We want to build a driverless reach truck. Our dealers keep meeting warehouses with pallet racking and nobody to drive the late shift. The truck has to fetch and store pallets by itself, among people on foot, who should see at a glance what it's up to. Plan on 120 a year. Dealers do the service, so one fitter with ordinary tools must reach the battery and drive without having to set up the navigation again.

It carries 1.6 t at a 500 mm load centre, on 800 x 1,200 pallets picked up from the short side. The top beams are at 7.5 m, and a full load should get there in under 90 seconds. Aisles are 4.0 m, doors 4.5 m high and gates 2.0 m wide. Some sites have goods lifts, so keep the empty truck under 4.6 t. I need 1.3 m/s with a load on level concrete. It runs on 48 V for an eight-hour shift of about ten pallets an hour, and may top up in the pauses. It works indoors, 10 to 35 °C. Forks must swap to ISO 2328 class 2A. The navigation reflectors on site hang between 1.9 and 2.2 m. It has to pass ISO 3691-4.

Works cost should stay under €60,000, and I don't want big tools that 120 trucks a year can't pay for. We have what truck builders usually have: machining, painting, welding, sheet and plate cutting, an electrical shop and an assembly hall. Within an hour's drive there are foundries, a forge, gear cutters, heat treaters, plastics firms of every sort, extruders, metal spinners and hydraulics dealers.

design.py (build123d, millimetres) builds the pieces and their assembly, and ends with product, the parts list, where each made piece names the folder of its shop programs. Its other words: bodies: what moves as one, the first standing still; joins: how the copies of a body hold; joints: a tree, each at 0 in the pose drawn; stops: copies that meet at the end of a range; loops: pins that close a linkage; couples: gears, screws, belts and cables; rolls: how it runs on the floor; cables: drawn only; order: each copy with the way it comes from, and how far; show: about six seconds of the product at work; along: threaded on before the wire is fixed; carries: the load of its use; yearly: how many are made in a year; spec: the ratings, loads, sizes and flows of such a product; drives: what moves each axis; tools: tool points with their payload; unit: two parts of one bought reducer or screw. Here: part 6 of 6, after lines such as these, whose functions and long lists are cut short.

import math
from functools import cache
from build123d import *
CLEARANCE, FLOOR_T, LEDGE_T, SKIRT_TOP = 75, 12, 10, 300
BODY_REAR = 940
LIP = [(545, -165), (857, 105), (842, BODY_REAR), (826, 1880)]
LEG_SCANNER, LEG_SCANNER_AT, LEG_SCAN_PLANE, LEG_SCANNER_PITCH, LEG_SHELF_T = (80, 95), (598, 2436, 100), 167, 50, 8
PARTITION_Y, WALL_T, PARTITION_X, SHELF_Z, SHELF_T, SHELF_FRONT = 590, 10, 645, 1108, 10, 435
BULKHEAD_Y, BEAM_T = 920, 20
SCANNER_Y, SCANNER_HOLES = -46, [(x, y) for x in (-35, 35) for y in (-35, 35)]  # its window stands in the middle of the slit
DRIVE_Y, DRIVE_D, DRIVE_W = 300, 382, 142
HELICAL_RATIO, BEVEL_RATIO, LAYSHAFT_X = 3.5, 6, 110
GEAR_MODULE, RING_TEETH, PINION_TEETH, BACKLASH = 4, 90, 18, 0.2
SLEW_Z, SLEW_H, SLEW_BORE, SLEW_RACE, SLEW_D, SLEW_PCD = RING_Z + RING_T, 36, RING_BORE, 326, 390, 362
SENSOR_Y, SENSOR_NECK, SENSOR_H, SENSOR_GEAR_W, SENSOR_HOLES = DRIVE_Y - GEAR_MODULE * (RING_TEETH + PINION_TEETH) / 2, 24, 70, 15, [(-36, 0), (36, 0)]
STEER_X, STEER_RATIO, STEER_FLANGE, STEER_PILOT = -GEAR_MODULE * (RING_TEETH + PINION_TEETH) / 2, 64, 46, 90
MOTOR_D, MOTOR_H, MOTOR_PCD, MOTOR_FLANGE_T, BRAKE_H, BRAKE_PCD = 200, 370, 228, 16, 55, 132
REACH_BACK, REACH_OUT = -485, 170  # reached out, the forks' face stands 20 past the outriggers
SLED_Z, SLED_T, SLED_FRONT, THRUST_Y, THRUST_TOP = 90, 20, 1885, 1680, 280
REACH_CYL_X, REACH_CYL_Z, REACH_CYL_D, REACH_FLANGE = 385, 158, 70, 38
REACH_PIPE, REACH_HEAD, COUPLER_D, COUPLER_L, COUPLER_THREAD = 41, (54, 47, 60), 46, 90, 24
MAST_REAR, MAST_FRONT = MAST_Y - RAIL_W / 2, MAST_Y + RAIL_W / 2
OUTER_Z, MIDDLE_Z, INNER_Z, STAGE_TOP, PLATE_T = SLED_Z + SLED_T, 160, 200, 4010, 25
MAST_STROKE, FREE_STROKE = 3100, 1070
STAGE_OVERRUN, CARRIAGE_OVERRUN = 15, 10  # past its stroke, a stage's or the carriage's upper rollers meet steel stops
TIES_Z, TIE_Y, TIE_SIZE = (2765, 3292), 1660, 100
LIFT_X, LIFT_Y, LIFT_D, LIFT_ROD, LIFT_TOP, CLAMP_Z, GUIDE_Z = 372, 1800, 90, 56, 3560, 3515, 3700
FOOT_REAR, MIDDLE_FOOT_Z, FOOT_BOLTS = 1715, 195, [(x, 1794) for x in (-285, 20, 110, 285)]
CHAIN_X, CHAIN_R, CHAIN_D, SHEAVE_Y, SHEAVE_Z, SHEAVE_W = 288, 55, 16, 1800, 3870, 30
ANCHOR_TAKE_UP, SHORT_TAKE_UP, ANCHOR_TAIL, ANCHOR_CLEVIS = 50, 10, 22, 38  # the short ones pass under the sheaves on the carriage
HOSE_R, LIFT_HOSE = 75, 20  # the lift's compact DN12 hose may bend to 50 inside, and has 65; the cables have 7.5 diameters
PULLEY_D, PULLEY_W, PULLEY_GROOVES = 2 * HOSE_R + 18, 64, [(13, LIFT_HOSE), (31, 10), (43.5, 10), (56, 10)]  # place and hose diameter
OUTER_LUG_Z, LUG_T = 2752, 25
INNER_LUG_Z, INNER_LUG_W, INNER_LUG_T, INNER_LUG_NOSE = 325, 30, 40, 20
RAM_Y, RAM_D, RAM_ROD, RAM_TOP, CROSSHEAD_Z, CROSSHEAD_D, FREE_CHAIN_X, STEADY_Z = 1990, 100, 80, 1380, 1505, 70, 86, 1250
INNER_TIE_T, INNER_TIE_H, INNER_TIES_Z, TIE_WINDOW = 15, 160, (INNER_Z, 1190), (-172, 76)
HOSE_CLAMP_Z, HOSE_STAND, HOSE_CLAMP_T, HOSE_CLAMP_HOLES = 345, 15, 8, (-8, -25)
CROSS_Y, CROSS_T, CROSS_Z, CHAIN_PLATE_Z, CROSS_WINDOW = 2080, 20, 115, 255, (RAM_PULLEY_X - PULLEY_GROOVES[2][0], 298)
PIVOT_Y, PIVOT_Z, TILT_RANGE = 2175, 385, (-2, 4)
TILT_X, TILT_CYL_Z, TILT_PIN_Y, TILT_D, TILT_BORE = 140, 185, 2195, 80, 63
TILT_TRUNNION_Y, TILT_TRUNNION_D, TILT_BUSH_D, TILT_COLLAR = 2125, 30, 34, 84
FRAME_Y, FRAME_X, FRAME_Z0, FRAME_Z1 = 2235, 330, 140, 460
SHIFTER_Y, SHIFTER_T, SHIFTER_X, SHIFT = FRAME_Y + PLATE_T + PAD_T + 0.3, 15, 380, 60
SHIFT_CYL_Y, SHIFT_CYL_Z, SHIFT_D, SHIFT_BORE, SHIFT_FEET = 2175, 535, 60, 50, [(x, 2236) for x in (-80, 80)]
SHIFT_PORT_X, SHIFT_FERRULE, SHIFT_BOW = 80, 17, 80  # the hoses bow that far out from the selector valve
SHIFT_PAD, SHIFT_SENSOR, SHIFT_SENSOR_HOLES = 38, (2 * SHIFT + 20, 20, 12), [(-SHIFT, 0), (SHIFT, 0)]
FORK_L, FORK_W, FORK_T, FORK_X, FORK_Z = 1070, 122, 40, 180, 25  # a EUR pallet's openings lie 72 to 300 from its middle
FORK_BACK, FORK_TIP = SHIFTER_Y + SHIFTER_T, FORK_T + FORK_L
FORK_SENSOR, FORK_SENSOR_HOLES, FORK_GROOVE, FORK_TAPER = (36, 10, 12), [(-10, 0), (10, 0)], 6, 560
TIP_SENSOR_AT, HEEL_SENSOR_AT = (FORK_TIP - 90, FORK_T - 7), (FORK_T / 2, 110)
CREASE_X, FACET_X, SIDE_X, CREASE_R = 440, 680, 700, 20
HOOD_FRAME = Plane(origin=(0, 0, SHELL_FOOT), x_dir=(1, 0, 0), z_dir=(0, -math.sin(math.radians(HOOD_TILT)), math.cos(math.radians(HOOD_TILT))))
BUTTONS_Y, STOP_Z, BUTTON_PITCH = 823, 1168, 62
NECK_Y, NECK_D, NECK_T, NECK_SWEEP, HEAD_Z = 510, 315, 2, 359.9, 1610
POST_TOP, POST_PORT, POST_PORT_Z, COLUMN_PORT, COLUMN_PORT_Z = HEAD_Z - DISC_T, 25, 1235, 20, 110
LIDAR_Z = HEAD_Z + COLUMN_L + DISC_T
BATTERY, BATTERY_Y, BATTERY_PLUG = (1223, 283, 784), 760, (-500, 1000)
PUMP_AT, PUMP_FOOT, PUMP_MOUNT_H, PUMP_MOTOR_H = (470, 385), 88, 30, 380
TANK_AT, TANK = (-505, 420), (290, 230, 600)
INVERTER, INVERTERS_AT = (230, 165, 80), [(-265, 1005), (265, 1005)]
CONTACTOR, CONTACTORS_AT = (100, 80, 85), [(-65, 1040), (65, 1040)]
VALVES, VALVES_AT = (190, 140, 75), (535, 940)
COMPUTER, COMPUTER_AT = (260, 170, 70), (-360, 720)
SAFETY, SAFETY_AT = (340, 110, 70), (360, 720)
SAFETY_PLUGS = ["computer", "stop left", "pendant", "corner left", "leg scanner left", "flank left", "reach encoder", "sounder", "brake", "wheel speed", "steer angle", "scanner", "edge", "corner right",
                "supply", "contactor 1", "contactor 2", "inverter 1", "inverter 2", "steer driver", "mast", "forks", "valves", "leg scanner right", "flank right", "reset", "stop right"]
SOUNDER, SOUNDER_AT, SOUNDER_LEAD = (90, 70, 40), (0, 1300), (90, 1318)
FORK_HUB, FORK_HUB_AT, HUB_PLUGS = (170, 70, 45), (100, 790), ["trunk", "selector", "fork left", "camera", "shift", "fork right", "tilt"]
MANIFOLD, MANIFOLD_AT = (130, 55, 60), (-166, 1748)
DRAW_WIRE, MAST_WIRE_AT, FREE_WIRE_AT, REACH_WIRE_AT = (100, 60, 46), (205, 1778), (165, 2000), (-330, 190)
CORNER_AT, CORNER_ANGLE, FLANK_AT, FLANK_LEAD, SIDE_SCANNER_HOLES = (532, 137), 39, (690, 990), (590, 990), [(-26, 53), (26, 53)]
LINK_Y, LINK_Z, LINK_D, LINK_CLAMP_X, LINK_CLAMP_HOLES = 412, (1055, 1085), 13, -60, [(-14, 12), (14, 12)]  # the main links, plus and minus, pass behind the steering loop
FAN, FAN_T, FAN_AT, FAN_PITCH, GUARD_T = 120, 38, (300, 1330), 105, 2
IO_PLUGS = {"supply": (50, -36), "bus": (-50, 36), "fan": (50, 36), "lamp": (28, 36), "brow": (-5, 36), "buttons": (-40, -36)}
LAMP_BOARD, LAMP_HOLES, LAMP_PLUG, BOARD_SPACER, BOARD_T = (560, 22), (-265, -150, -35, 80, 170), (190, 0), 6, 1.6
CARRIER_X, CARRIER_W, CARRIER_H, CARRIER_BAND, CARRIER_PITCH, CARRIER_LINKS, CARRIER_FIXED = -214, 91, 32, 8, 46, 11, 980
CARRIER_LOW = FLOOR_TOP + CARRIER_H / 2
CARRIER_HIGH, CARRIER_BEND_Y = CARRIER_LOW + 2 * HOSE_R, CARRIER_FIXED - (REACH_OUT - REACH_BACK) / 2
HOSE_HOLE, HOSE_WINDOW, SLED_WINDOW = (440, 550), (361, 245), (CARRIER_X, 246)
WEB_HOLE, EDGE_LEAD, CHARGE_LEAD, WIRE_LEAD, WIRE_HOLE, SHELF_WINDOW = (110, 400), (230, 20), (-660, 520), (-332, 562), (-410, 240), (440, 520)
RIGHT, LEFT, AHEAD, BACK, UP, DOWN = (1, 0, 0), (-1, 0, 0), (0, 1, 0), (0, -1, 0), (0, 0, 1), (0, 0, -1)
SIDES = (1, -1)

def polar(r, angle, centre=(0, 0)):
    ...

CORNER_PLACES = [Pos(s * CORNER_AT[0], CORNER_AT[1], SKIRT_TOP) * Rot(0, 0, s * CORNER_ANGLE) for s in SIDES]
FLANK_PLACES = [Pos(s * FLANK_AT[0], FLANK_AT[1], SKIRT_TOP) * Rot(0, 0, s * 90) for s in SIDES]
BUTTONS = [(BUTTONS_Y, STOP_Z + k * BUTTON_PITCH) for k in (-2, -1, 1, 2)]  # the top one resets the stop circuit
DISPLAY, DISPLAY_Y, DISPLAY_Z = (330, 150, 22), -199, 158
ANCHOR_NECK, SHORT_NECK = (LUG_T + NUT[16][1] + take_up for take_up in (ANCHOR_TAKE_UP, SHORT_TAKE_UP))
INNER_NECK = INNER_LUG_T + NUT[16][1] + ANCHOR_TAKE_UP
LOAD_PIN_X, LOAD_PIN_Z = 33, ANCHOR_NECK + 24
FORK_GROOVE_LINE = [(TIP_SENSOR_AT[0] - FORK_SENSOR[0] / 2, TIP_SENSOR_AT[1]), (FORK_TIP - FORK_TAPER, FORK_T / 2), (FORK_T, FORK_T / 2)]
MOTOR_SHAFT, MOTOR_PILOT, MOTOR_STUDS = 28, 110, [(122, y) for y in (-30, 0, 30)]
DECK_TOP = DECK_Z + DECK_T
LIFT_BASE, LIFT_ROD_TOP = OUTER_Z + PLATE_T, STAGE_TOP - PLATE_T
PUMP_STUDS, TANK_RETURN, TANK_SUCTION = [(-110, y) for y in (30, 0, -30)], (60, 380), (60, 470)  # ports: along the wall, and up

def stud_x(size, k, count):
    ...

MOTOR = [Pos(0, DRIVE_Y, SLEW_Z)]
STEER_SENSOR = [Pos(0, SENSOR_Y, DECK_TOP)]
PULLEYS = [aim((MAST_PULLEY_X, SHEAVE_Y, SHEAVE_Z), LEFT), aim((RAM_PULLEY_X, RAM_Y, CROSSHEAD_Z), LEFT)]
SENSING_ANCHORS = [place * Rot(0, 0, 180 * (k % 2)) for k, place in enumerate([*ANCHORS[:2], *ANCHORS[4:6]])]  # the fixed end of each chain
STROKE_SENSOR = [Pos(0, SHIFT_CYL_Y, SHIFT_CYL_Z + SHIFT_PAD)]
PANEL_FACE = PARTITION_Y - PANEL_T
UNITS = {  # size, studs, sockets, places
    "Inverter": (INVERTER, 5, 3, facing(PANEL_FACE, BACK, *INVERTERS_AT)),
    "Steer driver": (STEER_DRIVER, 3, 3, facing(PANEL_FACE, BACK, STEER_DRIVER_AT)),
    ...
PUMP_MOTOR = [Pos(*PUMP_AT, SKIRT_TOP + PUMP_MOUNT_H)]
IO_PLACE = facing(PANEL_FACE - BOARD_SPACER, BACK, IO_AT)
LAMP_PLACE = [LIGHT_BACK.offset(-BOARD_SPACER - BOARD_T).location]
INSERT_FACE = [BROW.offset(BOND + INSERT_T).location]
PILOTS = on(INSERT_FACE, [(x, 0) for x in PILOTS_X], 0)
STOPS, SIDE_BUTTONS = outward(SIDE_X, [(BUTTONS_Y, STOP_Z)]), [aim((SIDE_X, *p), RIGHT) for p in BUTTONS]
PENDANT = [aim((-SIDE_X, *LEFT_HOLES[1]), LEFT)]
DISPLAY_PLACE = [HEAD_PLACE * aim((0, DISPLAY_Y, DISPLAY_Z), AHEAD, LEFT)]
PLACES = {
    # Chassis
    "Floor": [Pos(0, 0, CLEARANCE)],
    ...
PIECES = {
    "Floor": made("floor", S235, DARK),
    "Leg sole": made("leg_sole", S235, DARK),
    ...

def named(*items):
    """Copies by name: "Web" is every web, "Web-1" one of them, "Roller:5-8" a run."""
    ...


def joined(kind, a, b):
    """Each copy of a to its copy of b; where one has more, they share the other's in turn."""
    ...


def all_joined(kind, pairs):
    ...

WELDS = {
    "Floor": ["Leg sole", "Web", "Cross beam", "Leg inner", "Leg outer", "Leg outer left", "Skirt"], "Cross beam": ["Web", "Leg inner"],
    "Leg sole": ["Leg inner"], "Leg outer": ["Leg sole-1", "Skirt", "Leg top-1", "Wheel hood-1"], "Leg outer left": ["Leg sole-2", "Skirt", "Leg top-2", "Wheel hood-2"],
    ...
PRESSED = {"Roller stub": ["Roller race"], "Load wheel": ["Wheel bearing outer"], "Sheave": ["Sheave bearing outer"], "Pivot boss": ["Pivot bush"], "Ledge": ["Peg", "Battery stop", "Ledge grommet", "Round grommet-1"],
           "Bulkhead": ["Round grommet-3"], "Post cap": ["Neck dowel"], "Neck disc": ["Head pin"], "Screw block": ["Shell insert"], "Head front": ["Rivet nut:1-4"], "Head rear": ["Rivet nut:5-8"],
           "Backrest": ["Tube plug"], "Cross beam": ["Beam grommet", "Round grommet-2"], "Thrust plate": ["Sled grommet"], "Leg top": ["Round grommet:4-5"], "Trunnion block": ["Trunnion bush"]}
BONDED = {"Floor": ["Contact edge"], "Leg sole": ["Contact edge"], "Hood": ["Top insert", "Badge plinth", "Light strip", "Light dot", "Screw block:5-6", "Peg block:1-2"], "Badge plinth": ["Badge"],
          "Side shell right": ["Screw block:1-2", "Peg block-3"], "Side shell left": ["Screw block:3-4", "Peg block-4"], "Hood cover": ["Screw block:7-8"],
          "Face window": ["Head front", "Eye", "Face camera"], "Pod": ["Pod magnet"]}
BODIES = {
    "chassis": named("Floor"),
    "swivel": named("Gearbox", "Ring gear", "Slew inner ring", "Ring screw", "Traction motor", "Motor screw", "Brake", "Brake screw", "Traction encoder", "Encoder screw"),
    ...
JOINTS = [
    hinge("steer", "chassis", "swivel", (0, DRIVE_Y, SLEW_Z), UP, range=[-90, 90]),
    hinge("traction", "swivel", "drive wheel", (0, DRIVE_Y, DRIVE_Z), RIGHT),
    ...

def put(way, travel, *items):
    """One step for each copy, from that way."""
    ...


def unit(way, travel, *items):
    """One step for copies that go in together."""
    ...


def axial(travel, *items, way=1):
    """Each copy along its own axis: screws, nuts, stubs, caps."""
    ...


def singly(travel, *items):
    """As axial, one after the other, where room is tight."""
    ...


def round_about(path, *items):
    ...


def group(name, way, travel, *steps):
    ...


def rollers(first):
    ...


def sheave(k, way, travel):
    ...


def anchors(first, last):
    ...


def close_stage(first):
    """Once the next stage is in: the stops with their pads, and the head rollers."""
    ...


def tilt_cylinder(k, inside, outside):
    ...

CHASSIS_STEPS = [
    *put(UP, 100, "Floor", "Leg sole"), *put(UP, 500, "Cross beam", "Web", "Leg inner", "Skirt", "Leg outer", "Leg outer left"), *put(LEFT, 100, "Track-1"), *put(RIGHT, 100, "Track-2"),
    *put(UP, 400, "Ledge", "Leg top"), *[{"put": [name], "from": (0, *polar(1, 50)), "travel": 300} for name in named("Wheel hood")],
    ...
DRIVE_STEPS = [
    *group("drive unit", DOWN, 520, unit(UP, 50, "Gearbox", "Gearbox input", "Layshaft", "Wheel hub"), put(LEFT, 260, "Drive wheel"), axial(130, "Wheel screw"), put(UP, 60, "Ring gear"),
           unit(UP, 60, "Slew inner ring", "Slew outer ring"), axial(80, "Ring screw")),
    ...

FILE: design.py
FORK_STEPS = [
    *group("carriage", UP, 4000, put(UP, 50, "Carriage low plate"), put(BACK, 80, "Chain plate"), put(AHEAD, 80, "Carriage rib"), put(RIGHT, 60, "Carriage side-1"), put(LEFT, 60, "Carriage side-2"), put(AHEAD, 160, "Carriage top plate"),
           axial(40, "Roller stub:13-16", "Pivot boss", "Pivot bush"), rollers(13), put(UP, 100, "Hose clamp-4"), axial(30, "Clamp screw:7-8"), anchors(7, 8),
           tilt_cylinder(1, LEFT, RIGHT), tilt_cylinder(2, RIGHT, LEFT), axial(80, "Tilt screw"), put(AHEAD, 100, "Selector valve", "Fork camera", "Fork hub"), axial(30, "Unit screw:17-28")),
    *axial(60, "Carriage stop", "Carriage stop screw"),
    *unit(UP, 4000, "Free barrel", "Free ram"), *axial(60, "Ram base screw"),
    *group("crosshead", UP, 2600, put(UP, 50, "Crosshead"), sheave(3, RIGHT, 60), sheave(4, LEFT, 110), put(LEFT, 80, "Hose pulley-2"), axial(20, "Circlip:2-3")), *axial(110, "Crosshead screw"),
    *axial(60, "Chain guard", "Chain guard screw"),
    *group("side shifter", AHEAD, 200,
           put(UP, 50, "Tilt plate"), put(BACK, 60, "Tilt ear", "Pivot lug", "Tilt rib", "Tilt lug", "Inclinometer"), put(UP, 80, "Horn block"), axial(30, "Unit screw:33-36"),
           put(AHEAD, 30, "Slide pad"), axial(30, "Pad sleeve", "Pad screw"), put(UP, 40, "Strip shim", "Slide strip"), axial(30, "Strip screw"),
           group("fork carrier", UP, 500, put(UP, 50, "Fork carrier"), put(BACK, 60, "Hook bar"), put(DOWN, 50, "Hook lip")),
           group("keeper", DOWN, 70, put(UP, 50, "Keeper bar", "Keeper lip")), put(DOWN, 50, "Keeper shim"), axial(50, "Keeper screw"),
           unit(UP, 120, "Shift barrel", "Shift rod"), axial(60, "Shift foot screw", "Shift rod screw", "Shift sensor", "Shift sensor screw"), put(RIGHT, 290, "Fork-1"), put(LEFT, 290, "Fork-2"), axial(50, "Fork lock"),
           axial(20, "Fork sensor", "Fork sensor screw"),
           group("backrest", AHEAD, 80, put(UP, 50, "Backrest"), put(BACK, 40, "Backrest foot"), put(AHEAD, 40, "Backrest bar", "Backrest slat"), axial(20, "Tube plug")), axial(40, "Backrest screw")),
    *axial(100, "Pivot pin", way=-1), *axial(30, "Pin screw:5-8"), *axial(110, "Clevis pin", way=-1), *axial(20, "Circlip:4-5"),
]
MAST_STEPS = [
    *put(UP, 50, "Mast foot"), *put(AHEAD, 100, "Outer rail"), *put(AHEAD, 200, "Cheek pad"), *put(RIGHT, 40, "Tie cheek-1", "Tie cheek-3", "Cap cheek-1"), *put(BACK, 250, "Tie beam", "Cap beam"),
    *put(LEFT, 40, "Tie cheek-2", "Tie cheek-4", "Cap cheek-2"), *put(BACK, 200, "Cylinder clamp"), *put(AHEAD, 60, "Outer lug", "Head bracket:1-2"), *axial(40, "Trunnion"),
    *anchors(1, 2), *put(UP, 80, "Manifold", "Draw wire encoder-2", "Mast switch"), *axial(30, "Unit screw:5-8", "Unit screw:13-16", "Unit screw:29-32", "Hose clamp-1", "Clamp screw:1-2"),
    *unit(UP, 4000, "Lift barrel-1", "Lift rod-1"), *unit(UP, 4000, "Lift barrel-2", "Lift rod-2"), *axial(60, "Barrel screw", "Ear screw"),
    *group("middle mast", UP, 4000,
           put(UP, 50, "Middle head", "Head rib"), put(DOWN, 100, "Hanger", "Rod sleeve", "Rod guide", "Head gusset"), put(AHEAD, 60, "Middle rail", "Head bracket:3-4"),
           put(BACK, 60, "Middle foot", "Middle tie", "Plate tie"), axial(40, "Mast plate", "Mast plate screw", "Roller stub:5-8"), rollers(5),
           group("inner mast", UP, 4000,
                 put(UP, 50, "Inner foot"), put(DOWN, 50, "Foot rib"), put(UP, 60, "Inner rail"), put(BACK, 60, "Inner tie", "Upper tie", "Cross bar", "Inner lug"), put(AHEAD, 200, "Ram steady"), axial(40, "Roller stub:9-12"), rollers(9),
                 anchors(3, 6), put(UP, 80, "Draw wire encoder-3"), axial(30, "Unit screw:9-12", "Hose clamp-3", "Clamp screw:5-6"), FORK_STEPS),
           close_stage(3), sheave(1, BACK, 150), sheave(2, BACK, 150), axial(80, "Sheave pin", "Pulley pin", way=-1), axial(80, "Pin screw:1-4"), put(RIGHT, 80, "Hose pulley-1"), axial(10, "Circlip-1"),
           axial(30, "Hose clamp-2", "Clamp screw:3-4")),
    *axial(70, "Rod screw"), *close_stage(1),
]
REACH_STEPS = [
    *unit(AHEAD, 2300, "Reach barrel", "Reach rod"), *axial(80, "Reach screw", "Rod coupler"), *put(AHEAD, 80, "Draw wire encoder-1"), *axial(30, "Unit screw:1-4"),
    *group("reach carriage", AHEAD, 1000, put(UP, 50, "Sled floor", "Thrust plate"), put(RIGHT, 60, "Cheek-1"), put(LEFT, 60, "Cheek-2"), axial(40, "Roller stub:1-4"), rollers(1),
           axial(30, "Sled grommet", "Energy chain", "Energy chain screw:1-2")),
    *axial(40, "Rod nut"), *put(AHEAD, 60, "Track stop"), *axial(70, "Stop screw"),
    *group("mast", UP, 1100, MAST_STEPS), *round_about([(0, 0, 220), (0, -400, 0)], "Foot screw"), *axial(40, "Boss cap"), *axial(60, "Boss screw"),
]
ELECTRIC_STEPS = [
    *group("electronics", BACK, 60, put(UP, 50, "Electronics plate"), put(BACK, 100, "Inverter", "Steer driver", "Converter", "Contactor", "Precharge resistor", "Main fuse", "Steer fuse", "Control fuse"), axial(30, "Panel screw"),
           axial(20, "Board spacer:1-4", "IO board", "Board screw:1-4")),
    *round_about([(0, -130, 0), (-900, 0, 0)], "Plate screw:1-2"), *round_about([(0, -130, 0), (900, 0, 0)], "Plate screw:3-6"),
    *put(BACK, 100, "Valve block"), *axial(30, "Valve screw"),
    *axial(30, "Pump mount"), *put(RIGHT, 400, "Pump motor"), *singly(40, "Pump foot screw-1"), *round_about([(0, 0, 420), (0, -300, 0)], "Pump foot screw-2"),
    *singly(40, "Pump foot screw:3-4"), *put(UP, 40, "Pump"), *round_about([(0, 0, 200), (400, 0, 0)], "Pump screw"), *put(LEFT, 400, "Oil tank"), *axial(30, "Tank screw"),
    *put(RIGHT, 1400, "Roller bed"), *axial(30, "Bed screw", "Battery stop"), *axial(30, "Sounder", "Sounder screw"),
    *put(RIGHT, 1400, "Battery"), *axial(60, "Battery catch", "Catch screw"), *round_about([(0, 0, 40), (-200, 0, 0)], "Battery screw:1-2"), *round_about([(0, 0, 40), (200, 0, 0)], "Battery screw:3-4"),
    *put(UP, 100, "Computer", "Safety controller", "Radio", "Side scanner"), *put(BACK, 60, "Link clamp"), *axial(30, "Shelf screw", "Side scanner screw", "Link clamp screw"),
    *put(BACK, 60, "Fan", "Fan guard"), *axial(60, "Fan screw"),
]
SHELL_STEPS = [
    *put(UP, 50, "Peg"),
    *group("hood cover", UP, 100, put(UP, 50, "Hood cover"), put(DOWN, 60, "Screw block:7-8"), axial(20, "Shell insert:7-8")), *axial(40, "Shell screw:7-8", "Neck dowel"),
    *group("neck", UP, 150, put(UP, 50, "Neck disc"), put(DOWN, 50, "Neck drum"), put(UP, 50, "Head column", "Lidar plate", "Head pin")), *singly(30, "Neck screw"),
    *group("face", BACK, 250, put(UP, 50, "Head front"), axial(40, "Rivet nut:1-4", "Display", "Display screw", "Face window", "Eye", "Face camera")),
    *group("back of the head", AHEAD, 250, put(UP, 50, "Head rear"), axial(40, "Rivet nut:5-8")),
    *axial(40, "Pod"), *axial(100, "Pod screw"), *axial(20, "Pod magnet", "Pod insert"), *unit(UP, 40, "Lidar", "Lidar band", "Lidar cap"), *axial(30, "Lidar screw"), *put(UP, 200, "Pedestal"), *axial(50, "Pedestal screw"),
    # With the side shells off, four screws free the hood, and it slides off to the front: the drive bay is open, and the head and lidar stay as they were set
    *group("hood", BACK, 1100, put(UP, 50, "Hood"), put(DOWN, 60, "Screw block:5-6"), axial(20, "Shell insert:5-6"), put(AHEAD, 60, "Peg block:1-2"), put(tuple(HOOD_FRAME.z_dir), 200, "Top insert"), axial(20, "Badge plinth", "Badge", "Light dot"),
           put(BACK, 40, "Light strip"), axial(20, "Board spacer:5-9", "Lamp board", way=-1), axial(20, "Board screw:5-9"), axial(50, "Key switch", "Button nut-7", "Pilot lamp", "Pilot nut")),
    *[step for k, s in enumerate(SIDES) for step in round_about([(0, 0, 130), (0, 70, 0), (s * 500, 0, 0)], f"Hood sleeve-{k + 1}", f"Hood screw-{k + 1}")],
    *axial(40, "Shell screw:5-6"),
    # The side shells are the service doors: two screws out, up off the peg, and away
    {"group": "right side", "steps": [*put(UP, 50, "Side shell right"), *put(LEFT, 60, "Screw block:1-2", "Peg block-3"), *axial(50, "Shell insert:1-2", "Stop button-1", "Push button", "Button nut-1", "Button nut:3-6")]},
    {"put": ["@right side"], "path": [(0, 0, 25), (400, 0, 0)]},
    {"group": "left side", "steps": [*put(UP, 50, "Side shell left"), *put(RIGHT, 60, "Screw block:3-4", "Peg block-4"), *axial(50, "Shell insert:3-4", "Stop button-2", "Pendant socket", "Button nut-2", "Button nut-8")]},
    {"put": ["@left side"], "path": [(0, 0, 25), (-400, 0, 0)]},
    *axial(40, "Shell screw:1-4"),
]


# ================================================================ Chains, hoses and cables
HOSE, CHAIN, PLUS, MINUS, PHASE, SIGNAL, WIRE = "black rubber", "blackened steel", "#c0281e plastic", "black plastic", "#e07818 plastic", "#4a4c52 plastic", "stainless steel"


def run(body, d, *corners):
    """Points and directions along straight lengths on one body, each corner bent at 3.6 diameters or as wide as it allows."""
    corners = [Vector(*c) for c in corners]
    legs = [b - a for a, b in zip(corners, corners[1:])]
    cuts = [0, *(3.6 * d * math.tan(math.radians(a.get_angle(b) / 2)) for a, b in zip(legs, legs[1:])), 0]
    shares = [min(1, (leg.length - 1) / max(a + b, 1)) for leg, a, b in zip(legs, cuts, cuts[1:])]
    cuts = [cut * min(shares[max(k - 1, 0):k + 1]) for k, cut in enumerate(cuts)]
    ends = [(corners[k] + leg.normalized() * along, leg.normalized()) for k, leg in enumerate(legs) for along in (cuts[k], leg.length - cuts[k + 1])]
    return [[body, [round(v, 1) for v in p], [round(v, 3) for v in way]] for p, way in ends]


def over(body, x, y, z, r=HOSE_R):
    """Up the near side of a sheave or pulley and down the far side."""
    return [[body, [x, *polar(r, angle, (y, z))], [0, *polar(1, angle - 90)]] for angle in range(180, -1, -30)]


def cable(d, finish, *runs):
    return {"d": d, "finish": finish, "through": [point for part in runs for point in part]}


def laid(d, finish, *corners, body="chassis"):
    """A cable that stays on one body."""
    return cable(d, finish, run(body, d, *corners))


def lead(place, x, y, z, out):
    """A terminal on a piece, and a corner that far out from it."""
    return [tuple((place * Pos(x, y, z + rise)).position) for rise in (0, out)]


def stud(name, k, out, copy=1):
    size, count, _, places = UNITS[name]
    return lead(places[copy - 1], stud_x(size, k, count), size[1] / 4, size[2], out)


def socket(name, k, out, copy=1):
    size, _, count, places = UNITS[name]
    return lead(places[copy - 1], stud_x(size, k, count), -size[1] / 4, size[2], out)


def safety(plug, z):
    """A socket of the safety controller, and a corner above it at height z."""
    return socket("Safety controller", SAFETY_PLUGS.index(plug), z - SHELF_Z - SHELF_T - SAFETY[2])


def hub(plug, out):
    return socket("Fork hub", HUB_PLUGS.index(plug), out)


def io_plug(name, out):
    return lead(IO_PLACE[0], *IO_PLUGS[name], BOARD_T, out)


def into(ends):
    return ends[::-1]


def valve_port(k, z):
    x, y = VALVES_AT[0] + stud_x(VALVES, k, 7), PARTITION_Y - 34
    return [(x, y, VALVES_AT[1] - VALVES[1] / 2 - 16), (x, y, z)]


def tilt_bridge(x, y):
    """A hose from a port on one tilt cylinder's head to the same port of the other."""
    port = TILT_CYL_Z + TILT_COLLAR / 2
    return laid(10, HOSE, (-x, y, port), (-x, y, TILT_BRIDGE_Z), (x, y, TILT_BRIDGE_Z), (x, y, port), body="tilt barrel")


def to_shifter(k, x, crosses=False):
    """A hose from the selector valve to the side-shift barrel's port at x. It bows forward, with slack for the whole shift and tilt."""
    start, bow = stud("Selector valve", k, SHIFT_BOW)
    corners = [bow, (x, *bow[1:])] if crosses else [bow]
    return cable(10, HOSE, run("carriage", 10, start, *corners, (*corners[-1][:2], bow[2] - SHIFT_BOW / 2)),
                 run("shifter", 10, *into(lead(PLACES["Shift barrel"][0], x, 0, SHIFT_D / 2, SHIFT_FERRULE))))


def load_pin(k, out):
    """The lead of the k-th sensing anchor, and a corner that far out from it."""
    return [tuple((SENSING_ANCHORS[k - 1] * Pos(LOAD_PIN_X + x, 0, LOAD_PIN_Z)).position) for x in (0, out)]


def battery_pole(dx, dz, y):
    x, z = BATTERY_PLUG[0] + dx, BATTERY_PLUG[1] + dz
    return [(x, BATTERY_Y - BATTERY[1] / 2 - 14, z), (x, y, z)]


def through_shelf(side, k, z_from, z_to):
    """The k-th lane through one of the shelf's windows."""
    x, y = side * (SHELF_WINDOW[0] - 36 + 12 * (k % 7)), SHELF_WINDOW[1] - 22 + 14 * (k // 7)
    return [(x, y, z_from), (x, y, z_to)]


def chain(s, x, y, z, near, far, sheave_body):
    """A BL544 leaf chain from the anchor (body, z of its neck's top) on the near side, over its sheave, to that on the far side."""
    (near_body, near_z), (far_body, far_z) = near, far
    return cable(CHAIN_D - 1, CHAIN, [[near_body, [s * x, y - CHAIN_R, near_z + ANCHOR_CLEVIS], UP]], over(sheave_body, s * x, y, z, CHAIN_R), [[far_body, [s * x, y + CHAIN_R, far_z + ANCHOR_CLEVIS], DOWN]])


def groove_x(pulley, k):
    return (PULLEYS[pulley] * Pos(0, 0, PULLEY_GROOVES[k][0])).position.X


def carrier_bend(x):
    """The energy chain's bend."""
    return [["chassis", [x, *polar(HOSE_R, angle, (CARRIER_BEND_Y, CARRIER_LOW + HOSE_R))], [0, *polar(1, angle - 90)]] for angle in range(270, 89, -30)]


CARRIER_LANES = [groove_x(0, 0) + 15, *(groove_x(0, k) for k in range(4))]  # mast cable, lift hose, two auxiliary hoses, fork cable


def to_sled(d, k, before, after):
    """Lane k: down through the ledge, out through the cross beam inboard of the cheek, down on to the tray, and through the energy chain to the reach carriage."""
    x, z, spread = CARRIER_LANES[k], HOSE_WINDOW[1], CARRIER_LANES[0] - CARRIER_LANES[k]
    drop, lane, y = HOSE_HOLE[0] - 66 + 1.2 * spread, HOSE_WINDOW[0] - 51 + spread, CARRIER_FIXED + 97 + spread
    fixed = [(drop, HOSE_HOLE[1], 420), (drop, HOSE_HOLE[1], z), (drop, 660, z), (lane, 840, z), (lane, BODY_REAR, z)]
    bundled = [fixed[-1], (lane, y, z), (190, y, z), (0, y, CARRIER_LOW), (x, y, CARRIER_LOW), (x, CARRIER_FIXED, CARRIER_LOW)]
    return [*run("chassis", d, *before, *fixed), *run("chassis", LIFT_HOSE, *bundled)[1:], *carrier_bend(x), *run("reach", d, (x, THRUST_Y - 100, CARRIER_HIGH), (x, THRUST_Y - 10, CARRIER_HIGH), *after)]


def to_carriage(k, finish, before, after):
    """Up the outer mast, over the middle mast's pulley, through the inner tie, over the ram's pulley, and down to the carriage's foot,
    which stays under that pulley at full free lift; from there up the carriage's front. A clamp anchors each end of each fall."""
    d, mast, ram, low, front = PULLEY_GROOVES[k][1], groove_x(0, k), groove_x(1, k), 250 + 12 * k, CROSS_Y + 48
    rise = [(mast, SHEAVE_Y - HOSE_R + 20, CARRIER_HIGH), (mast, SHEAVE_Y - HOSE_R, 620), (mast, SHEAVE_Y - HOSE_R, TIES_Z[0] + 30)]
    return cable(d, finish, to_sled(d, k + 1, before, rise), over("middle mast", mast, SHEAVE_Y, SHEAVE_Z),
                 run("inner mast", d, (mast, MAST_REAR - HOSE_STAND, HOSE_CLAMP_Z + 30), (mast, MAST_REAR - HOSE_STAND, low), (ram, RAM_FALL_Y, low), (ram, RAM_FALL_Y, STEADY_Z)), over("ram", ram, RAM_Y, CROSSHEAD_Z),
                 run("carriage", d, (ram, CROSS_Y - HOSE_STAND, HOSE_CLAMP_Z + 14), (ram, CROSS_Y - HOSE_STAND, CROSS_WINDOW[1] - 3), (ram, front, CROSS_WINDOW[1] - 3), (ram, front, 630), (*after[0][:2], 700), *after))


def to_hub(body, plug, x, *start):
    """From the tilt frame or the forks, in a slack bow back to the carriage and up its front."""
    end = hub(plug, 28)
    return cable(4, SIGNAL, run(body, 4, *start), run("carriage", 4, (x, CROSS_Y + 40, 470), (x, CROSS_Y + 40, 650), (*end[1][:2], 720), *into(end)))


def on_fork(s, out, y, z):
    """A point that far out from a fork's inner side."""
    return s * (FORK_X - FORK_W / 2 - out), FORK_BACK + y, FORK_Z + z


def to_swivel(d, finish, start, k, *end):
    """Up and over to the steering axis, whence it hangs in a loop that twists as the drive unit steers."""
    x, y, top = 14 * (k // 3), DRIVE_Y + 15 * (k % 3 - 1), 1270 + 16 * (k // 3)
    return cable(d, finish, run("chassis", d, *start, (*start[-1][:2], top), (x, y, top), (x, y, 1190)), run("swivel", d, *end))


def main_link(start, end, z, y=LINK_Y):
    """From stud to stud, behind the steering loop; the link clamp holds the two that pass it."""
    return start, (start[0], y, z), (end[0], y, z), end


def to_head(k, d, *end):
    """From the computer into the neck post and up the head's column."""
    (x, y), (dy, dz), start = polar(5.5, 90 + 120 * k, (0, NECK_Y)), polar(5.5, 90 + 120 * k), socket("Computer", 9 + k, POST_PORT_Z - SHELF_Z - SHELF_T - COMPUTER[2])
    return laid(d, SIGNAL, *start, (-130, NECK_Y + dy, POST_PORT_Z + dz), (x, y, POST_PORT_Z + dz), *[(x, y, p) if isinstance(p, (int, float)) else p for p in end])


def riser(side, k, plug, *start):
    """From low in the chassis, up beside the deck and over the shelf to the safety controller."""
    x, y, top = side * 338, 190 + 10 * k, 1225 + 9 * k
    return laid(6, SIGNAL, *start, (x, y, start[-1][2]), (x, y, top), (x + side * 30, 600, top), *into(safety(plug, top)))


def from_leg(s, plug):
    """From an outrigger's scanner, over the axle, along inside the leg, and up through the ledge."""
    (x, y, z), rise, high = LEG_SCANNER_AT, 16 - CHARGE_LEAD[0], 240
    return laid(6, SIGNAL, (s * x, y - LEG_SCANNER[0] / 2, z + 25), (s * x, y - 70, z + 25), (s * x, y - 70, high), (s * x, 1100, high), (s * rise, 800, high),
                (s * rise, CHARGE_LEAD[1], high), (s * rise, CHARGE_LEAD[1], 1265), (s * 520, 620, 1265), *into(safety(plug, 1265)))


def from_flank(s, place, plug):
    """From a flank's scanner, down through the leg's top, forward under the battery, and up through the ledge."""
    (x, y), rise, high = FLANK_LEAD, 12 - CHARGE_LEAD[0], 266
    return laid(6, SIGNAL, tuple((place * Pos(0, LEG_SCANNER[0] / 2, 30)).position), (s * x, y, SKIRT_TOP + 30), (s * x, y, high), (s * rise, 800, high),
                (s * rise, CHARGE_LEAD[1] + 13, high), (s * rise, CHARGE_LEAD[1] + 13, 1290), (s * 520, 600, 1320), (safety(plug, 0)[0][0], 630, 1320), *into(safety(plug, 1320)))


RAM_FALL_Y = MAST_REAR + INNER_TIE_T + HOSE_STAND
TILT_BRIDGE_Z, TILT_PORTS = 266, [(TILT_X + 18, TILT_TRUNNION_Y - 11), (TILT_X - 18, TILT_TRUNNION_Y + 11)]
BARREL_LEAD = polar(LIFT_D / 2 + 3, 250, (LIFT_X, LIFT_Y))  # a lead is tied along each lift barrel here
CHAINS = [*[chain(s, CHAIN_X, SHEAVE_Y, SHEAVE_Z, ("reach", OUTER_LUG_Z + ANCHOR_NECK), ("inner mast", INNER_LUG_Z + INNER_NECK), "middle mast") for s in SIDES],
          *[chain(s, FREE_CHAIN_X, RAM_Y, CROSSHEAD_Z, ("inner mast", STEADY_Z + ANCHOR_NECK), ("carriage", CHAIN_PLATE_Z + SHORT_NECK), "ram") for s in SIDES]]
CARRIER_BANDS = [cable(CARRIER_BAND, MINUS, [["chassis", [x, CARRIER_FIXED, CARRIER_LOW], BACK]], carrier_bend(x), [["reach", [x, THRUST_Y - CARRIER_LINKS * CARRIER_PITCH, CARRIER_HIGH], AHEAD]])
                 for x in (CARRIER_X + s * (CARRIER_W - CARRIER_BAND) / 2 for s in SIDES)]
DRAW_WIRES = [cable(1, WIRE, [[near, stud("Draw wire encoder", 0, 0, copy)[0], way]], [[far, stud("Draw wire encoder", 0, out, copy)[1], way]])
              for copy, near, far, way, out in ((1, "chassis", "reach", AHEAD, THRUST_Y - BODY_REAR - DRAW_WIRE[2]), (2, "reach", "middle mast", UP, MIDDLE_FOOT_Z - LIFT_BASE - DRAW_WIRE[2]),
                                                (3, "inner mast", "carriage", UP, CHAIN_PLATE_Z - INNER_Z - DRAW_WIRE[2]))]

PUMP_Z, FREE_HOSE_X = SKIRT_TOP + PUMP_MOUNT_H + PUMP_MOTOR_H + 60, groove_x(0, 0)
SUCTION = (TANK_AT[0] + TANK_SUCTION[0], TANK_AT[1] - TANK[1] / 2 - 15, SKIRT_TOP + TANK_SUCTION[1])
RETURN = (TANK_AT[0] + TANK[0] / 2 + 25, TANK_AT[1] + TANK_RETURN[0], SKIRT_TOP + TANK_RETURN[1])
REACH_PORT_Y = BODY_REAR + REACH_HEAD[2] - 12
# The suction hose has a 32 bore: 0.75 m/s at the full 36 l/min. What bends in use is thermoplastic mast hose, SAE 100R18, 210 bar.
# The lift line has a 12.7 bore: on its 7.7 m to the free-lift ram it loses 5.5 bar at 20 C and 10 bar at 10 C, of the 25 bar by which that ram leads
HOSES = [
    laid(42, HOSE, SUCTION, (SUCTION[0], 118, PUMP_Z), (PUMP_AT[0], 118, PUMP_Z), (PUMP_AT[0], PUMP_AT[1] - 60, PUMP_Z)),
    laid(LIFT_HOSE, HOSE, (PUMP_AT[0], PUMP_AT[1] + 60, PUMP_Z), *into(valve_port(0, PUMP_Z))),
    laid(LIFT_HOSE, HOSE, *valve_port(1, RETURN[2]), (-120, PARTITION_Y - 34, RETURN[2]), (-240, *RETURN[1:]), RETURN),
    *[laid(10, HOSE, *valve_port(port, 620), (drop, HOSE_HOLE[1], 420), (drop, HOSE_HOLE[1], HOSE_WINDOW[1]), (drop, 660, HOSE_WINDOW[1]), (x, 840, HOSE_WINDOW[1]),
           (x, REACH_PORT_Y, HOSE_WINDOW[1]), (x, REACH_PORT_Y, REACH_CYL_Z + REACH_HEAD[1])) for port, drop, x in ((5, 470, REACH_CYL_X - 4), (6, 490, REACH_CYL_X + 16))],
    cable(LIFT_HOSE, HOSE, to_sled(LIFT_HOSE, 1, valve_port(2, 620), into(stud("Manifold", 0, CARRIER_HIGH - LIFT_BASE - MANIFOLD[2])))),
    laid(16, HOSE, *stud("Manifold", 1, 130), (-290, 1780, 325), (LIFT_D / 2 - LIFT_X - 2, LIFT_Y - 12, 325), body="reach"),
    laid(16, HOSE, *stud("Manifold", 3, 130), (262, 1762, 325), (LIFT_X - LIFT_D / 2 + 3, LIFT_Y - 16, 325), body="reach"),
    cable(LIFT_HOSE, HOSE, run("reach", LIFT_HOSE, *stud("Manifold", 2, 200), (FREE_HOSE_X, SHEAVE_Y - HOSE_R, 620), (FREE_HOSE_X, SHEAVE_Y - HOSE_R, TIES_Z[0] + 30)), over("middle mast", FREE_HOSE_X, SHEAVE_Y, SHEAVE_Z),
          run("inner mast", LIFT_HOSE, (FREE_HOSE_X, MAST_REAR - HOSE_STAND, HOSE_CLAMP_Z + 30), (FREE_HOSE_X, MAST_REAR - HOSE_STAND, 246), (*polar(RAM_D / 2, 212, (0, RAM_Y)), 246))),
    *[to_carriage(k, HOSE, valve_port(2 + k, 620), into(stud("Selector valve", 2 - k, 45))) for k in (1, 2)],
    *[cable(10, HOSE, run("carriage", 10, *stud("Selector valve", k, 42), (x, 2197, 690), (x, 2127, 630), (x, 2127, 480), (low, 2127, 380), (low, 2127, 335)), [["tilt barrel", [low, y, TILT_BRIDGE_Z], DOWN]])
      for k, x, low, (_, y) in zip((2, 3), (-112, -96), (-77, -65), TILT_PORTS)],
    *[tilt_bridge(*port) for port in TILT_PORTS],
    to_shifter(4, -SHIFT_PORT_X),
    to_shifter(5, SHIFT_PORT_X, crosses=True),
]

BRAKE_Z = SLEW_Z + MOTOR_H
PHASES, B_MINUS, B_PLUS = range(3), 3, 4  # studs of either inverter
BUS, FEEDBACK, ENABLE = range(3)  # and its sockets
POWER = [
    laid(15, PLUS, *battery_pole(-22, 14, 392), *into(stud("Main fuse", 0, 143))),
    laid(13, PLUS, *stud("Main fuse", 1, 100), *into(stud("Contactor", 0, 60))),
    laid(13, PLUS, *stud("Contactor", 1, 55), *into(stud("Contactor", 0, 55, 2))),
    laid(LINK_D, PLUS, *main_link(stud("Contactor", 1, 0, 2)[0], stud("Inverter", B_PLUS, 0)[0], LINK_Z[0])),
    laid(LINK_D, PLUS, *main_link(stud("Contactor", 1, 0, 2)[0], stud("Inverter", B_PLUS, 0, 2)[0], LINK_Z[1], LINK_Y + 40)),
    *[laid(4, PLUS, *stud("Contactor", k, 25, 2), *into(stud("Precharge resistor", k, 65))) for k in range(2)],
    laid(15, MINUS, *battery_pole(22, 14, 440), (-280, 440, 1000), *into(stud("Inverter", B_MINUS, 60))),
    laid(LINK_D, MINUS, *main_link(stud("Inverter", B_MINUS, 0)[0], stud("Inverter", B_MINUS, 0, 2)[0], LINK_Z[1])),
    *[to_swivel(12, PHASE, stud("Inverter", k, 82), k, *into(lead(MOTOR[0], *MOTOR_STUDS[k], MOTOR_H + 8, 70))) for k in PHASES],
    *[laid(12, PHASE, *stud("Inverter", k, 85 + 30 * k, 2), *into(lead(PUMP_MOTOR[0], *PUMP_STUDS[k], PUMP_MOTOR_H - 4, 110))) for k in PHASES],
    laid(7, PLUS, *stud("Inverter", B_PLUS, 35), *into(stud("Steer fuse", 1, 70))),
    laid(7, PLUS, *stud("Steer fuse", 0, 70), *into(stud("Steer driver", 1, 60))),
    laid(7, MINUS, *stud("Inverter", B_MINUS, 35), *into(stud("Steer driver", 0, 60))),
    laid(9, PHASE, *stud("Steer driver", 2, 50), (STEER_X + 6, DRIVE_Y + 105, 788), (STEER_X + 6, DRIVE_Y + 58, 788)),
    laid(5, PLUS, *stud("Main fuse", 1, 70), *into(stud("Control fuse", 0, 70))),
    laid(5, PLUS, *stud("Control fuse", 1, 70), *into(stud("Converter", 0, 65))),
    laid(5, MINUS, *stud("Inverter", B_MINUS, 35, 2), *into(stud("Converter", 1, 65))),
    *[laid(11, finish, *lead(place, 0, 0, -44, -90), (CHARGE_LEAD[0], CHARGE_LEAD[1] + dy, 275), (CHARGE_LEAD[0], CHARGE_LEAD[1] + dy, 960), *into(battery_pole(dx, -14, 500)))
      for place, finish, dx, dy in zip(PLACES["Charge pad"], (PLUS, MINUS), (22, -22), (-8, 8))],
]

SIGNALS = [
    # Drives
    to_swivel(6, SIGNAL, safety("brake", 1240)[:1], 3, (0, DRIVE_Y - 112, 960), (0, DRIVE_Y - 112, BRAKE_Z + 25), (0, DRIVE_Y - 76, BRAKE_Z + 25)),
    *[to_swivel(6, SIGNAL, start, k, (75, y, 990), (75, y, BRAKE_Z + BRAKE_H + 17), (44, y, BRAKE_Z + BRAKE_H + 17))
      for start, k, y in ((socket("Inverter", FEEDBACK, 100), 4, DRIVE_Y - 4), (safety("wheel speed", 1240)[:1], 5, DRIVE_Y + 4))],
    laid(6, SIGNAL, *socket("Steer driver", 2, 50), (STEER_X - 6, DRIVE_Y + 105, 772), (STEER_X - 6, DRIVE_Y + 58, 772)),
    laid(6, SIGNAL, *socket("Inverter", FEEDBACK, 45, 2), *into(lead(PUMP_MOTOR[0], -100, 44, PUMP_MOTOR_H - 20, 110))),
    # CAN, from the computer along the battery, the drives and the valves
    laid(6, SIGNAL, *socket("Computer", 1, 35), *through_shelf(-1, 1, 1223, 1060), *into(battery_pole(0, 0, 498))),
    laid(6, SIGNAL, *socket("Computer", 2, 35), *through_shelf(-1, 0, 1223, 1000), (-400, 470, 964), *into(socket("Inverter", BUS, 30))),
    laid(6, SIGNAL, *socket("Inverter", BUS, 30), *into(socket("Steer driver", 0, 55))),
    laid(6, SIGNAL, *socket("Steer driver", 0, 70), (0, 455, 900), *into(socket("Inverter", BUS, 45, 2))),
    laid(6, SIGNAL, *socket("Inverter", BUS, 28, 2), (420, 472, 915), *into(socket("Valve block", 0, 43))),
    # 24 V
    laid(7, SIGNAL, *socket("Converter", 3, 45), *through_shelf(1, 1, 850, 1280), (-200, 620, 1280), *into(socket("Computer", 0, 92))),
    laid(7, SIGNAL, *socket("Converter", 2, 60), *through_shelf(1, 0, 900, 1218), *into(safety("supply", 1218))),
    laid(6, SIGNAL, *socket("Converter", 0, 30), *into(io_plug("supply", 72))),
    laid(4, SIGNAL, *lead(INSERT_FACE[0], 0, 0, -38, -25), (-100, 260, 1335), (-100, 426, 1130), (-100, 426, 1075), (240, 450, 900), *into(socket("Converter", 1, 80))),
    # Stop circuit
    *[laid(6, SIGNAL, *lead(place, 0, 0, -38, -30), (s * (SIDE_X - 68), BUTTONS_Y, 1300), *into(safety(plug, 1300))) for place, s, plug in zip(STOPS, SIDES, ("stop right", "stop left"))],
    *[laid(d, SIGNAL, *lead(place, 0, 0, -38, -50), (s * (SIDE_X - 88), 770, BUTTONS[-1][1]), (safety(plug, 0)[0][0], 770, BUTTONS[-1][1]), *into(safety(plug, BUTTONS[-1][1])))
      for d, place, s, plug in ((4, SIDE_BUTTONS[-1], 1, "reset"), (7, PENDANT[0], -1, "pendant"))],
    riser(1, 0, "scanner", (0, SCANNER_Y + 50, 110), (0, 76, 110), (245, 76, 110), (245, WEB_HOLE[0], WEB_HOLE[1] - 8), (320, WEB_HOLE[0], WEB_HOLE[1] - 8)),
    riser(1, 1, "edge", (EDGE_LEAD[0], LIP[0][1], CLEARANCE - 4), (EDGE_LEAD[0], EDGE_LEAD[1] + 6, CLEARANCE - 4), (EDGE_LEAD[0], EDGE_LEAD[1] + 6, 140), (232, WEB_HOLE[0], 280), (232, WEB_HOLE[0], WEB_HOLE[1] + 8), (320, WEB_HOLE[0], WEB_HOLE[1] + 8)),
    *[riser(s, 2, plug, *[tuple((place * Pos(0, y, 30)).position) for y in (LEG_SCANNER[0] / 2, 90)]) for place, s, plug in zip(CORNER_PLACES, SIDES, ("corner right", "corner left"))],
    *[from_flank(s, place, plug) for s, place, plug in zip(SIDES, FLANK_PLACES, ("flank right", "flank left"))],
    *[from_leg(s, plug) for s, plug in zip(SIDES, ("leg scanner right", "leg scanner left"))],
    riser(1, 4, "steer angle", *lead(STEER_SENSOR[0], 0, 0, SENSOR_H, 25), (200, SENSOR_Y, DECK_TOP + SENSOR_H + 25)),
    *[laid(6, SIGNAL, *safety(f"contactor {copy}", 1218), *through_shelf(1, lane, 1218, 1000), (380, y, 1000), *into(socket("Contactor", 0, PANEL_FACE - CONTACTOR[2] - y, copy))) for copy, lane, y in ((1, 14, 452), (2, 7, 462))],
    *[laid(6, SIGNAL, *safety(f"inverter {copy}", 1218), *through_shelf(1, lane, 1218, 945), (390, y, 945), *into(socket("Inverter", ENABLE, PANEL_FACE - INVERTER[2] - y, copy))) for copy, lane, y in ((1, 2, 458), (2, 21, 470))],
    laid(6, SIGNAL, *safety("steer driver", 1218), *through_shelf(1, 8, 1218, 960), (380, 445, 880), (0, 445, 880), *into(socket("Steer driver", 1, 80))),
    laid(7, SIGNAL, *safety("valves", 1218), *through_shelf(1, 6, 1218, 1090), (540, 480, 1050), *into(socket("Valve block", 1, 35))),
    laid(5, SIGNAL, *safety("sounder", SOUNDER_LEAD[1]), (SOUNDER_LEAD[0], 850, SOUNDER_LEAD[1]), (SOUNDER_LEAD[0], 995, SOUNDER_LEAD[1]), *into(socket("Sounder", 0, 25))),
    # Computer
    laid(6, SIGNAL, *socket("Computer", 8, 70), *into(safety("computer", 1258))),
    laid(6, SIGNAL, *socket("Computer", 7, 35), *into(socket("Radio", 0, 65))),
    laid(5, SIGNAL, *socket("Computer", 3, 35), *through_shelf(-1, 8, 1223, 950), (-400, 480, 925), (-150, 480, 885), *into(io_plug("bus", 92))),
    to_head(0, 7, LIDAR_Z),
    to_head(1, 6, HEAD_Z + COLUMN_PORT_Z - 4, *into(lead(DISPLAY_PLACE[0], 0, -45, DISPLAY[2] - 10, 60))),
    to_head(2, 4, HEAD_Z + COLUMN_PORT_Z + 3, (3, NECK_Y - 60, HEAD_Z + COLUMN_PORT_Z + 3), *into(lead(PLACES["Face camera"][0], 0, 0, -20, -40))),
    # Mast and forks
    laid(6, SIGNAL, *safety("reach encoder", 1250), (-200, 610, 1250), *through_shelf(-1, 22, 1250, 1000), (-412, 556, 930), (-400, 556, 720), (*WIRE_LEAD, 600), (*WIRE_LEAD, WIRE_HOLE[1]), (WIRE_HOLE[0], 860, WIRE_HOLE[1]), (WIRE_HOLE[0], 1015, WIRE_HOLE[1]),
         *into(socket("Draw wire encoder", 0, 29))),
    cable(7, SIGNAL, to_sled(7, 0, [*safety("mast", 1240), *through_shelf(1, 15, 1240, 720)], into(socket("Manifold", 1, CARRIER_HIGH - LIFT_BASE - MANIFOLD[2])))),
    laid(6, SIGNAL, *socket("Manifold", 3, 40), (60, 1734, 235), *into(socket("Draw wire encoder", 0, 54, 2)), body="reach"),
    laid(6, SIGNAL, *socket("Manifold", 4, 26), (-100, 1734, 221), *into(socket("Mast switch", 0, 30)), body="reach"),
    *[laid(5, SIGNAL, *load_pin(k, 35), (s * BARREL_LEAD[0], BARREL_LEAD[1], OUTER_LUG_Z - 60), (s * BARREL_LEAD[0], BARREL_LEAD[1], 300), (s * 300, 1734, LIFT_BASE + MANIFOLD[2] + out), *into(socket("Manifold", n, out)), body="reach")
      for k, s, n, out in ((1, 1, 2, 56), (2, -1, 0, 26))],
    to_carriage(3, SIGNAL, [*safety("forks", 1252), *through_shelf(1, 16, 1252, 720), (432, 522, 470)], into(hub("trunk", 65))),
    laid(6, SIGNAL, *hub("selector", 48), *into(socket("Selector valve", 0, 38)), body="carriage"),
    laid(6, SIGNAL, *hub("camera", 38), (30, 2183, 740), (30, 2124, 660), (30, 2124, 420), (0, 2172, 385), *into(socket("Fork camera", 0, 27)), body="carriage"),
    laid(6, SIGNAL, (groove_x(1, 3), RAM_FALL_Y, 420), (-110, 1916, 385), (110, 1916, 385), *into(socket("Draw wire encoder", 0, 70, 3)), body="inner mast"),
    *[laid(5, SIGNAL, *load_pin(k, 16), (s * 135, 1945, STEADY_Z - 40), (s * 108, 1930, STEADY_Z - 140), (s * 108, 1916, 450), (s * 80, 1916, 385), body="inner mast") for k, s in ((3, 1), (4, -1))],
    to_hub("tilt frame", "tilt", 120, *socket("Inclinometer", 0, 30)),
    cable(4, SIGNAL, run("shifter", 4, *lead(STROKE_SENSOR[0], 0, 0, SHIFT_SENSOR[2], 20)), run("carriage", 4, (*hub("shift", 28)[1][:2], 720), *into(hub("shift", 28)))),
    # Each fork's tip sensor is looped through its heel sensor
    *[laid(4, SIGNAL, *(on_fork(s, -FORK_GROOVE / 2, *p) for p in FORK_GROOVE_LINE[:2]), on_fork(s, -FORK_GROOVE / 2, 110, FORK_T / 2), on_fork(s, 6, 60, FORK_T / 2),
           on_fork(s, 6, HEEL_SENSOR_AT[0], FORK_T / 2), on_fork(s, 6, HEEL_SENSOR_AT[0], HEEL_SENSOR_AT[1] - FORK_SENSOR[1] / 2), body="shifter") for s in SIDES],
    *[to_hub("shifter", plug, x, on_fork(s, 6, HEEL_SENSOR_AT[0], HEEL_SENSOR_AT[1] + FORK_SENSOR[1] / 2), on_fork(s, 6, HEEL_SENSOR_AT[0], 353), (x, FORK_BACK + HEEL_SENSOR_AT[0], FORK_Z + 353), (x, FRAME_Y - 30, FORK_Z + 353))
      for s, plug, x in ((1, "fork right", 55), (-1, "fork left", -40))],
    # Lamps, buttons and fan
    laid(4, SIGNAL, *io_plug("fan", 100), (380, 472, 890), *through_shelf(1, 9, 930, 1200), (FAN_AT[0] + 120, 620, FAN_AT[1] - 45), (FAN_AT[0] + 120, BULKHEAD_Y - 20, FAN_AT[1] - 45), (FAN_AT[0] + FAN / 2, BULKHEAD_Y - 20, FAN_AT[1] - 45)),
    laid(4, SIGNAL, *io_plug("lamp", 105), (175, 440, 1000), (175, 140, 1000), *into(lead(LAMP_PLACE[0], *LAMP_PLUG, 0, -40))),
    *[laid(4, SIGNAL, *lead(place, 0, 0, -long, -25), (-130 + 5 * k, 260, 1335), (-130 + 5 * k, 426, 1130), (-130 + 5 * k, 426, 900), *into(io_plug("brow", 100)))
      for k, (place, long) in enumerate([*((p, 24) for p in PILOTS), (INSERT_FACE[0], 38)])],
    *[laid(4, SIGNAL, *lead(place, 0, 0, -38, -14), (SIDE_X - 52, 720 + 6 * k, z), (SIDE_X - 52, 620 + 6 * k, 1170), *through_shelf(1, 10 + k, 1170, 1085), (425, 515, 1040), (425, 500, 740 - 5 * k), (330, 500, 740 - 5 * k), *into(io_plug("buttons", 72)))
      for k, (place, (_, z)) in enumerate(zip(SIDE_BUTTONS[:-1], BUTTONS))],
]

STEER_GEARING = RING_TEETH / PINION_TEETH * STEER_RATIO
BAR, LIFT_BAR = 16, 12.5  # N/mm2 at the main relief valve, and at the lift's, which stalls the mast at 1.2 times the rated load


def thrust(d, rod=0, count=1, pressure=BAR):
    """N that a cylinder gives at the relief pressure, less a tenth for friction."""
    return round(0.9 * pressure * count * math.pi * (d * d - rod * rod) / 4, -2)


MAST_THRUST, FREE_THRUST = thrust(LIFT_ROD, count=2, pressure=LIFT_BAR), thrust(RAM_ROD, pressure=LIFT_BAR)
TILT_TORQUE = thrust(TILT_BORE, count=2) * (PIVOT_Z - TILT_CYL_Z) / 1000

product = {
    "name": "Driverless reach truck",
    "yearly": 120,
    "pieces": PIECES,
    "bodies": BODIES,
    "joins": [*all_joined("weld", WELDS), *all_joined("press", PRESSED), *all_joined("glue", BONDED), *joined("magnet", "Pod magnet", "Pod insert")],
    "joints": JOINTS,
    "stops": [
        *[{"joint": "reach", "at": at, "between": ["Reach rod-1", "Reach barrel-1"]} for at in (REACH_BACK, REACH_OUT)],
        *[{"joint": "mast lift", "at": at, "between": ["Lift rod-1", "Lift barrel-1"]} for at in (0, MAST_STROKE)],
        *[{"joint": "free lift", "at": at, "between": ["Free ram-1", "Free barrel-1"]} for at in (0, FREE_STROKE)],
        {"joint": "inner stage", "at": MAST_STROKE + STAGE_OVERRUN, "between": ["Roller-10", "Stage stop-3"]},
        {"joint": "carriage", "at": 2 * FREE_STROKE + CARRIAGE_OVERRUN, "between": ["Roller-14", "Carriage stop-1"]},
        *[{"joint": "side shift", "at": at, "between": ["Shift barrel-1", "Shift rod-1"]} for at in (-SHIFT, SHIFT)],
    ],
    "loops": [{"between": ["tilt frame", "tilt rod"], "at": (TILT_X, TILT_PIN_Y, TILT_CYL_Z), "axis": RIGHT}],
    "couples": [
        {"follows": "layshaft", "drive": "traction", "ratio": -BEVEL_RATIO, "between": ["Layshaft-1", "Wheel hub-1"], "unit": True},
        {"follows": "traction rotor", "drive": "layshaft", "ratio": -HELICAL_RATIO, "between": ["Gearbox input-1", "Layshaft-1"], "unit": True},
        {"follows": "steer pinion", "drive": "steer", "ratio": -RING_TEETH / PINION_TEETH, "between": ["Pinion-1", "Ring gear-1"]},
        {"follows": "steer rotor", "drive": "steer pinion", "ratio": STEER_RATIO, "between": ["Reducer sun-1", "Reducer output-1"], "unit": True},
        {"follows": "sensor gear", "drive": "steer", "ratio": -RING_TEETH / PINION_TEETH, "between": ["Sensor gear-1", "Ring gear-1"]},
        {"follows": "inner stage", "drive": "mast lift", "ratio": 1, "cable": True},
        {"follows": "carriage", "drive": "free lift", "ratio": 2, "cable": True},
    ],
    "drives": [
        {"joint": "traction", "by": ["Traction motor-1", "Traction rotor-1"], "rated": 720, "peak": 1800, "speed": 450, "brake": True},
        {"joint": "steer", "by": ["Steer motor-1", "Steer rotor-1"], "rated": round(2.4 * STEER_GEARING * 0.85), "peak": round(7.2 * STEER_GEARING * 0.7), "speed": 55},
        # The cylinders have no brakes: shut valves hold them. Mast lift and fork tilt each have two, of which one is named
        {"joint": "reach", "by": ["Reach barrel-1", "Reach rod-1"], "rated": thrust(55, 32), "peak": thrust(55), "speed": 100, "brake": True},
        {"joint": "mast lift", "by": ["Lift barrel-1", "Lift rod-1"], "rated": MAST_THRUST, "peak": MAST_THRUST, "speed": 120, "brake": True},
        {"joint": "free lift", "by": ["Free barrel-1", "Free ram-1"], "rated": FREE_THRUST, "peak": FREE_THRUST, "speed": 120, "brake": True},
        {"joint": "fork tilt", "by": ["Tilt barrel-1", "Tilt rod-1"], "rated": TILT_TORQUE, "peak": TILT_TORQUE, "speed": 3, "brake": True},
        {"joint": "side shift", "by": ["Shift rod-1", "Shift barrel-1"], "rated": thrust(SHIFT_BORE, 25), "peak": thrust(SHIFT_BORE, 25), "speed": 40, "brake": True},
    ],
    "tools": [{"on": "Fork-1", "at": (0, FORK_BACK + FORK_T + 500, FORK_Z + FORK_T), "payload_kg": 1600}],
    "carries": [{"on": named("Fork"), "newtons": 15700}],
    "rolls": {"along": AHEAD, "wheels": [["traction", "Drive wheel-1"], ["load wheel right", "Load wheel-1"], ["load wheel left", "Load wheel-2"]], "driven_by": "traction"},
    # Rails, two-wire with no chassis return:
    #   48 V, 280 Ah from the battery, through the 355 A fuse and two contactors in series, in 70 and 50 mm2, to both inverters; and through a 50 A fuse, in 10 mm2, to the steer driver.
    #   Contactor 1 closes first and charges the DC links through the resistor across contactor 2 (4.8 A at most); contactor 2 closes 1.5 s later
    #   48 V, 150 A from the charging contacts to the battery's own charge relay, in 35 mm2
    #   24 V, 20 A from the converter, which is fed before the contactors through a 16 A fuse and is turned on by the key switch,
    #   to the computer, the IO board and the safety controller, which passes it on to its sensors and the inverters' logic
    # Traction motor (250 A peak): inverter 1, three 35 mm2 cores in the steering loop. Its thermistor and one encoder output: inverter 1, a cable in that loop
    # Pump motor (280 A peak): inverter 2, three 35 mm2 cores; its speed and temperature sensors in a cable of their own
    # Steer motor (55 A peak) and its absolute encoder: steer driver, a power and a feedback cable
    # Battery, inverters, steer driver and valve driver: one CAN line from the computer
    # Safety controller, a socket for each cable (SAFETY_PLUGS):
    #   in: both stop buttons, the reset button, the pendant's socket, seven scanners (skirt, corners, flanks, outriggers' tips), contact edge, the traction encoder's second output,
    #     steer sensor, reach encoder, both contactors' mirror contacts; pressure sensor, mast encoder, mast switch and the mast chains' load pins by one cable in the energy chain;
    #     free-lift encoder, the free-lift chains' load pins and fork hub by one hybrid cable in the energy chain and over both hose pulleys
    #   out: each contactor's coil, safe torque off of both inverters and the steer driver, the brake's coil (24 V, 2 A, both poles), the valves' 24 V, the sounder
    #   It switches the scanners' fields by speed and steering angle, holds the truck to 0.3 m/s with the forks over 0.5 m or the mast switch open,
    #   stops the lift at the load rated for a centre at 600 mm, stops lowering when a chain goes slack, and passes the positions and the fork camera's data on to the computer by Ethernet.
    #   After a stop button or the contact edge, only the reset button arms it again. A pendant in its socket ends automatic running, and drives the truck at 0.3 m/s while its enabling switch is held
    # Fork hub: the sensors in the forks' tips and heels, inclinometer (tilt), stroke sensor (side shift), selector valve and fork camera, a cable each
    # Lidar, display and face camera: computer, three cables up the neck post. Radio: computer
    # Fan, lamp board, pilot lamps, the key switch's second contact and the other three push buttons: IO board, which talks to the computer by RS-485
    "cables": [*CHAINS, *CARRIER_BANDS, *DRAW_WIRES, *HOSES, *POWER, *SIGNALS],
    "order": [*CHASSIS_STEPS, *DRIVE_STEPS, *REACH_STEPS, *ELECTRIC_STEPS, *SHELL_STEPS],
    "show": [
        {"move": {"traction": -180, "reach": REACH_OUT, "side shift": 40}, "seconds": 1.2},
        {"move": {"free lift": 250, "fork tilt": 3, "side shift": 0}, "seconds": 0.8},
        {"move": {"reach": REACH_BACK, "traction": 0}, "seconds": 1.2},
        {"move": {"free lift": FREE_STROKE, "steer": 60}, "seconds": 1.2},
        {"move": {"mast lift": 900, "steer": 0}, "seconds": 1.2},
        {"move": {"reach": 0, "fork tilt": 0}, "seconds": 1},
    ],
    "spec": {"grams": 3820000, "volts": 48, "run_hours": 8},
}
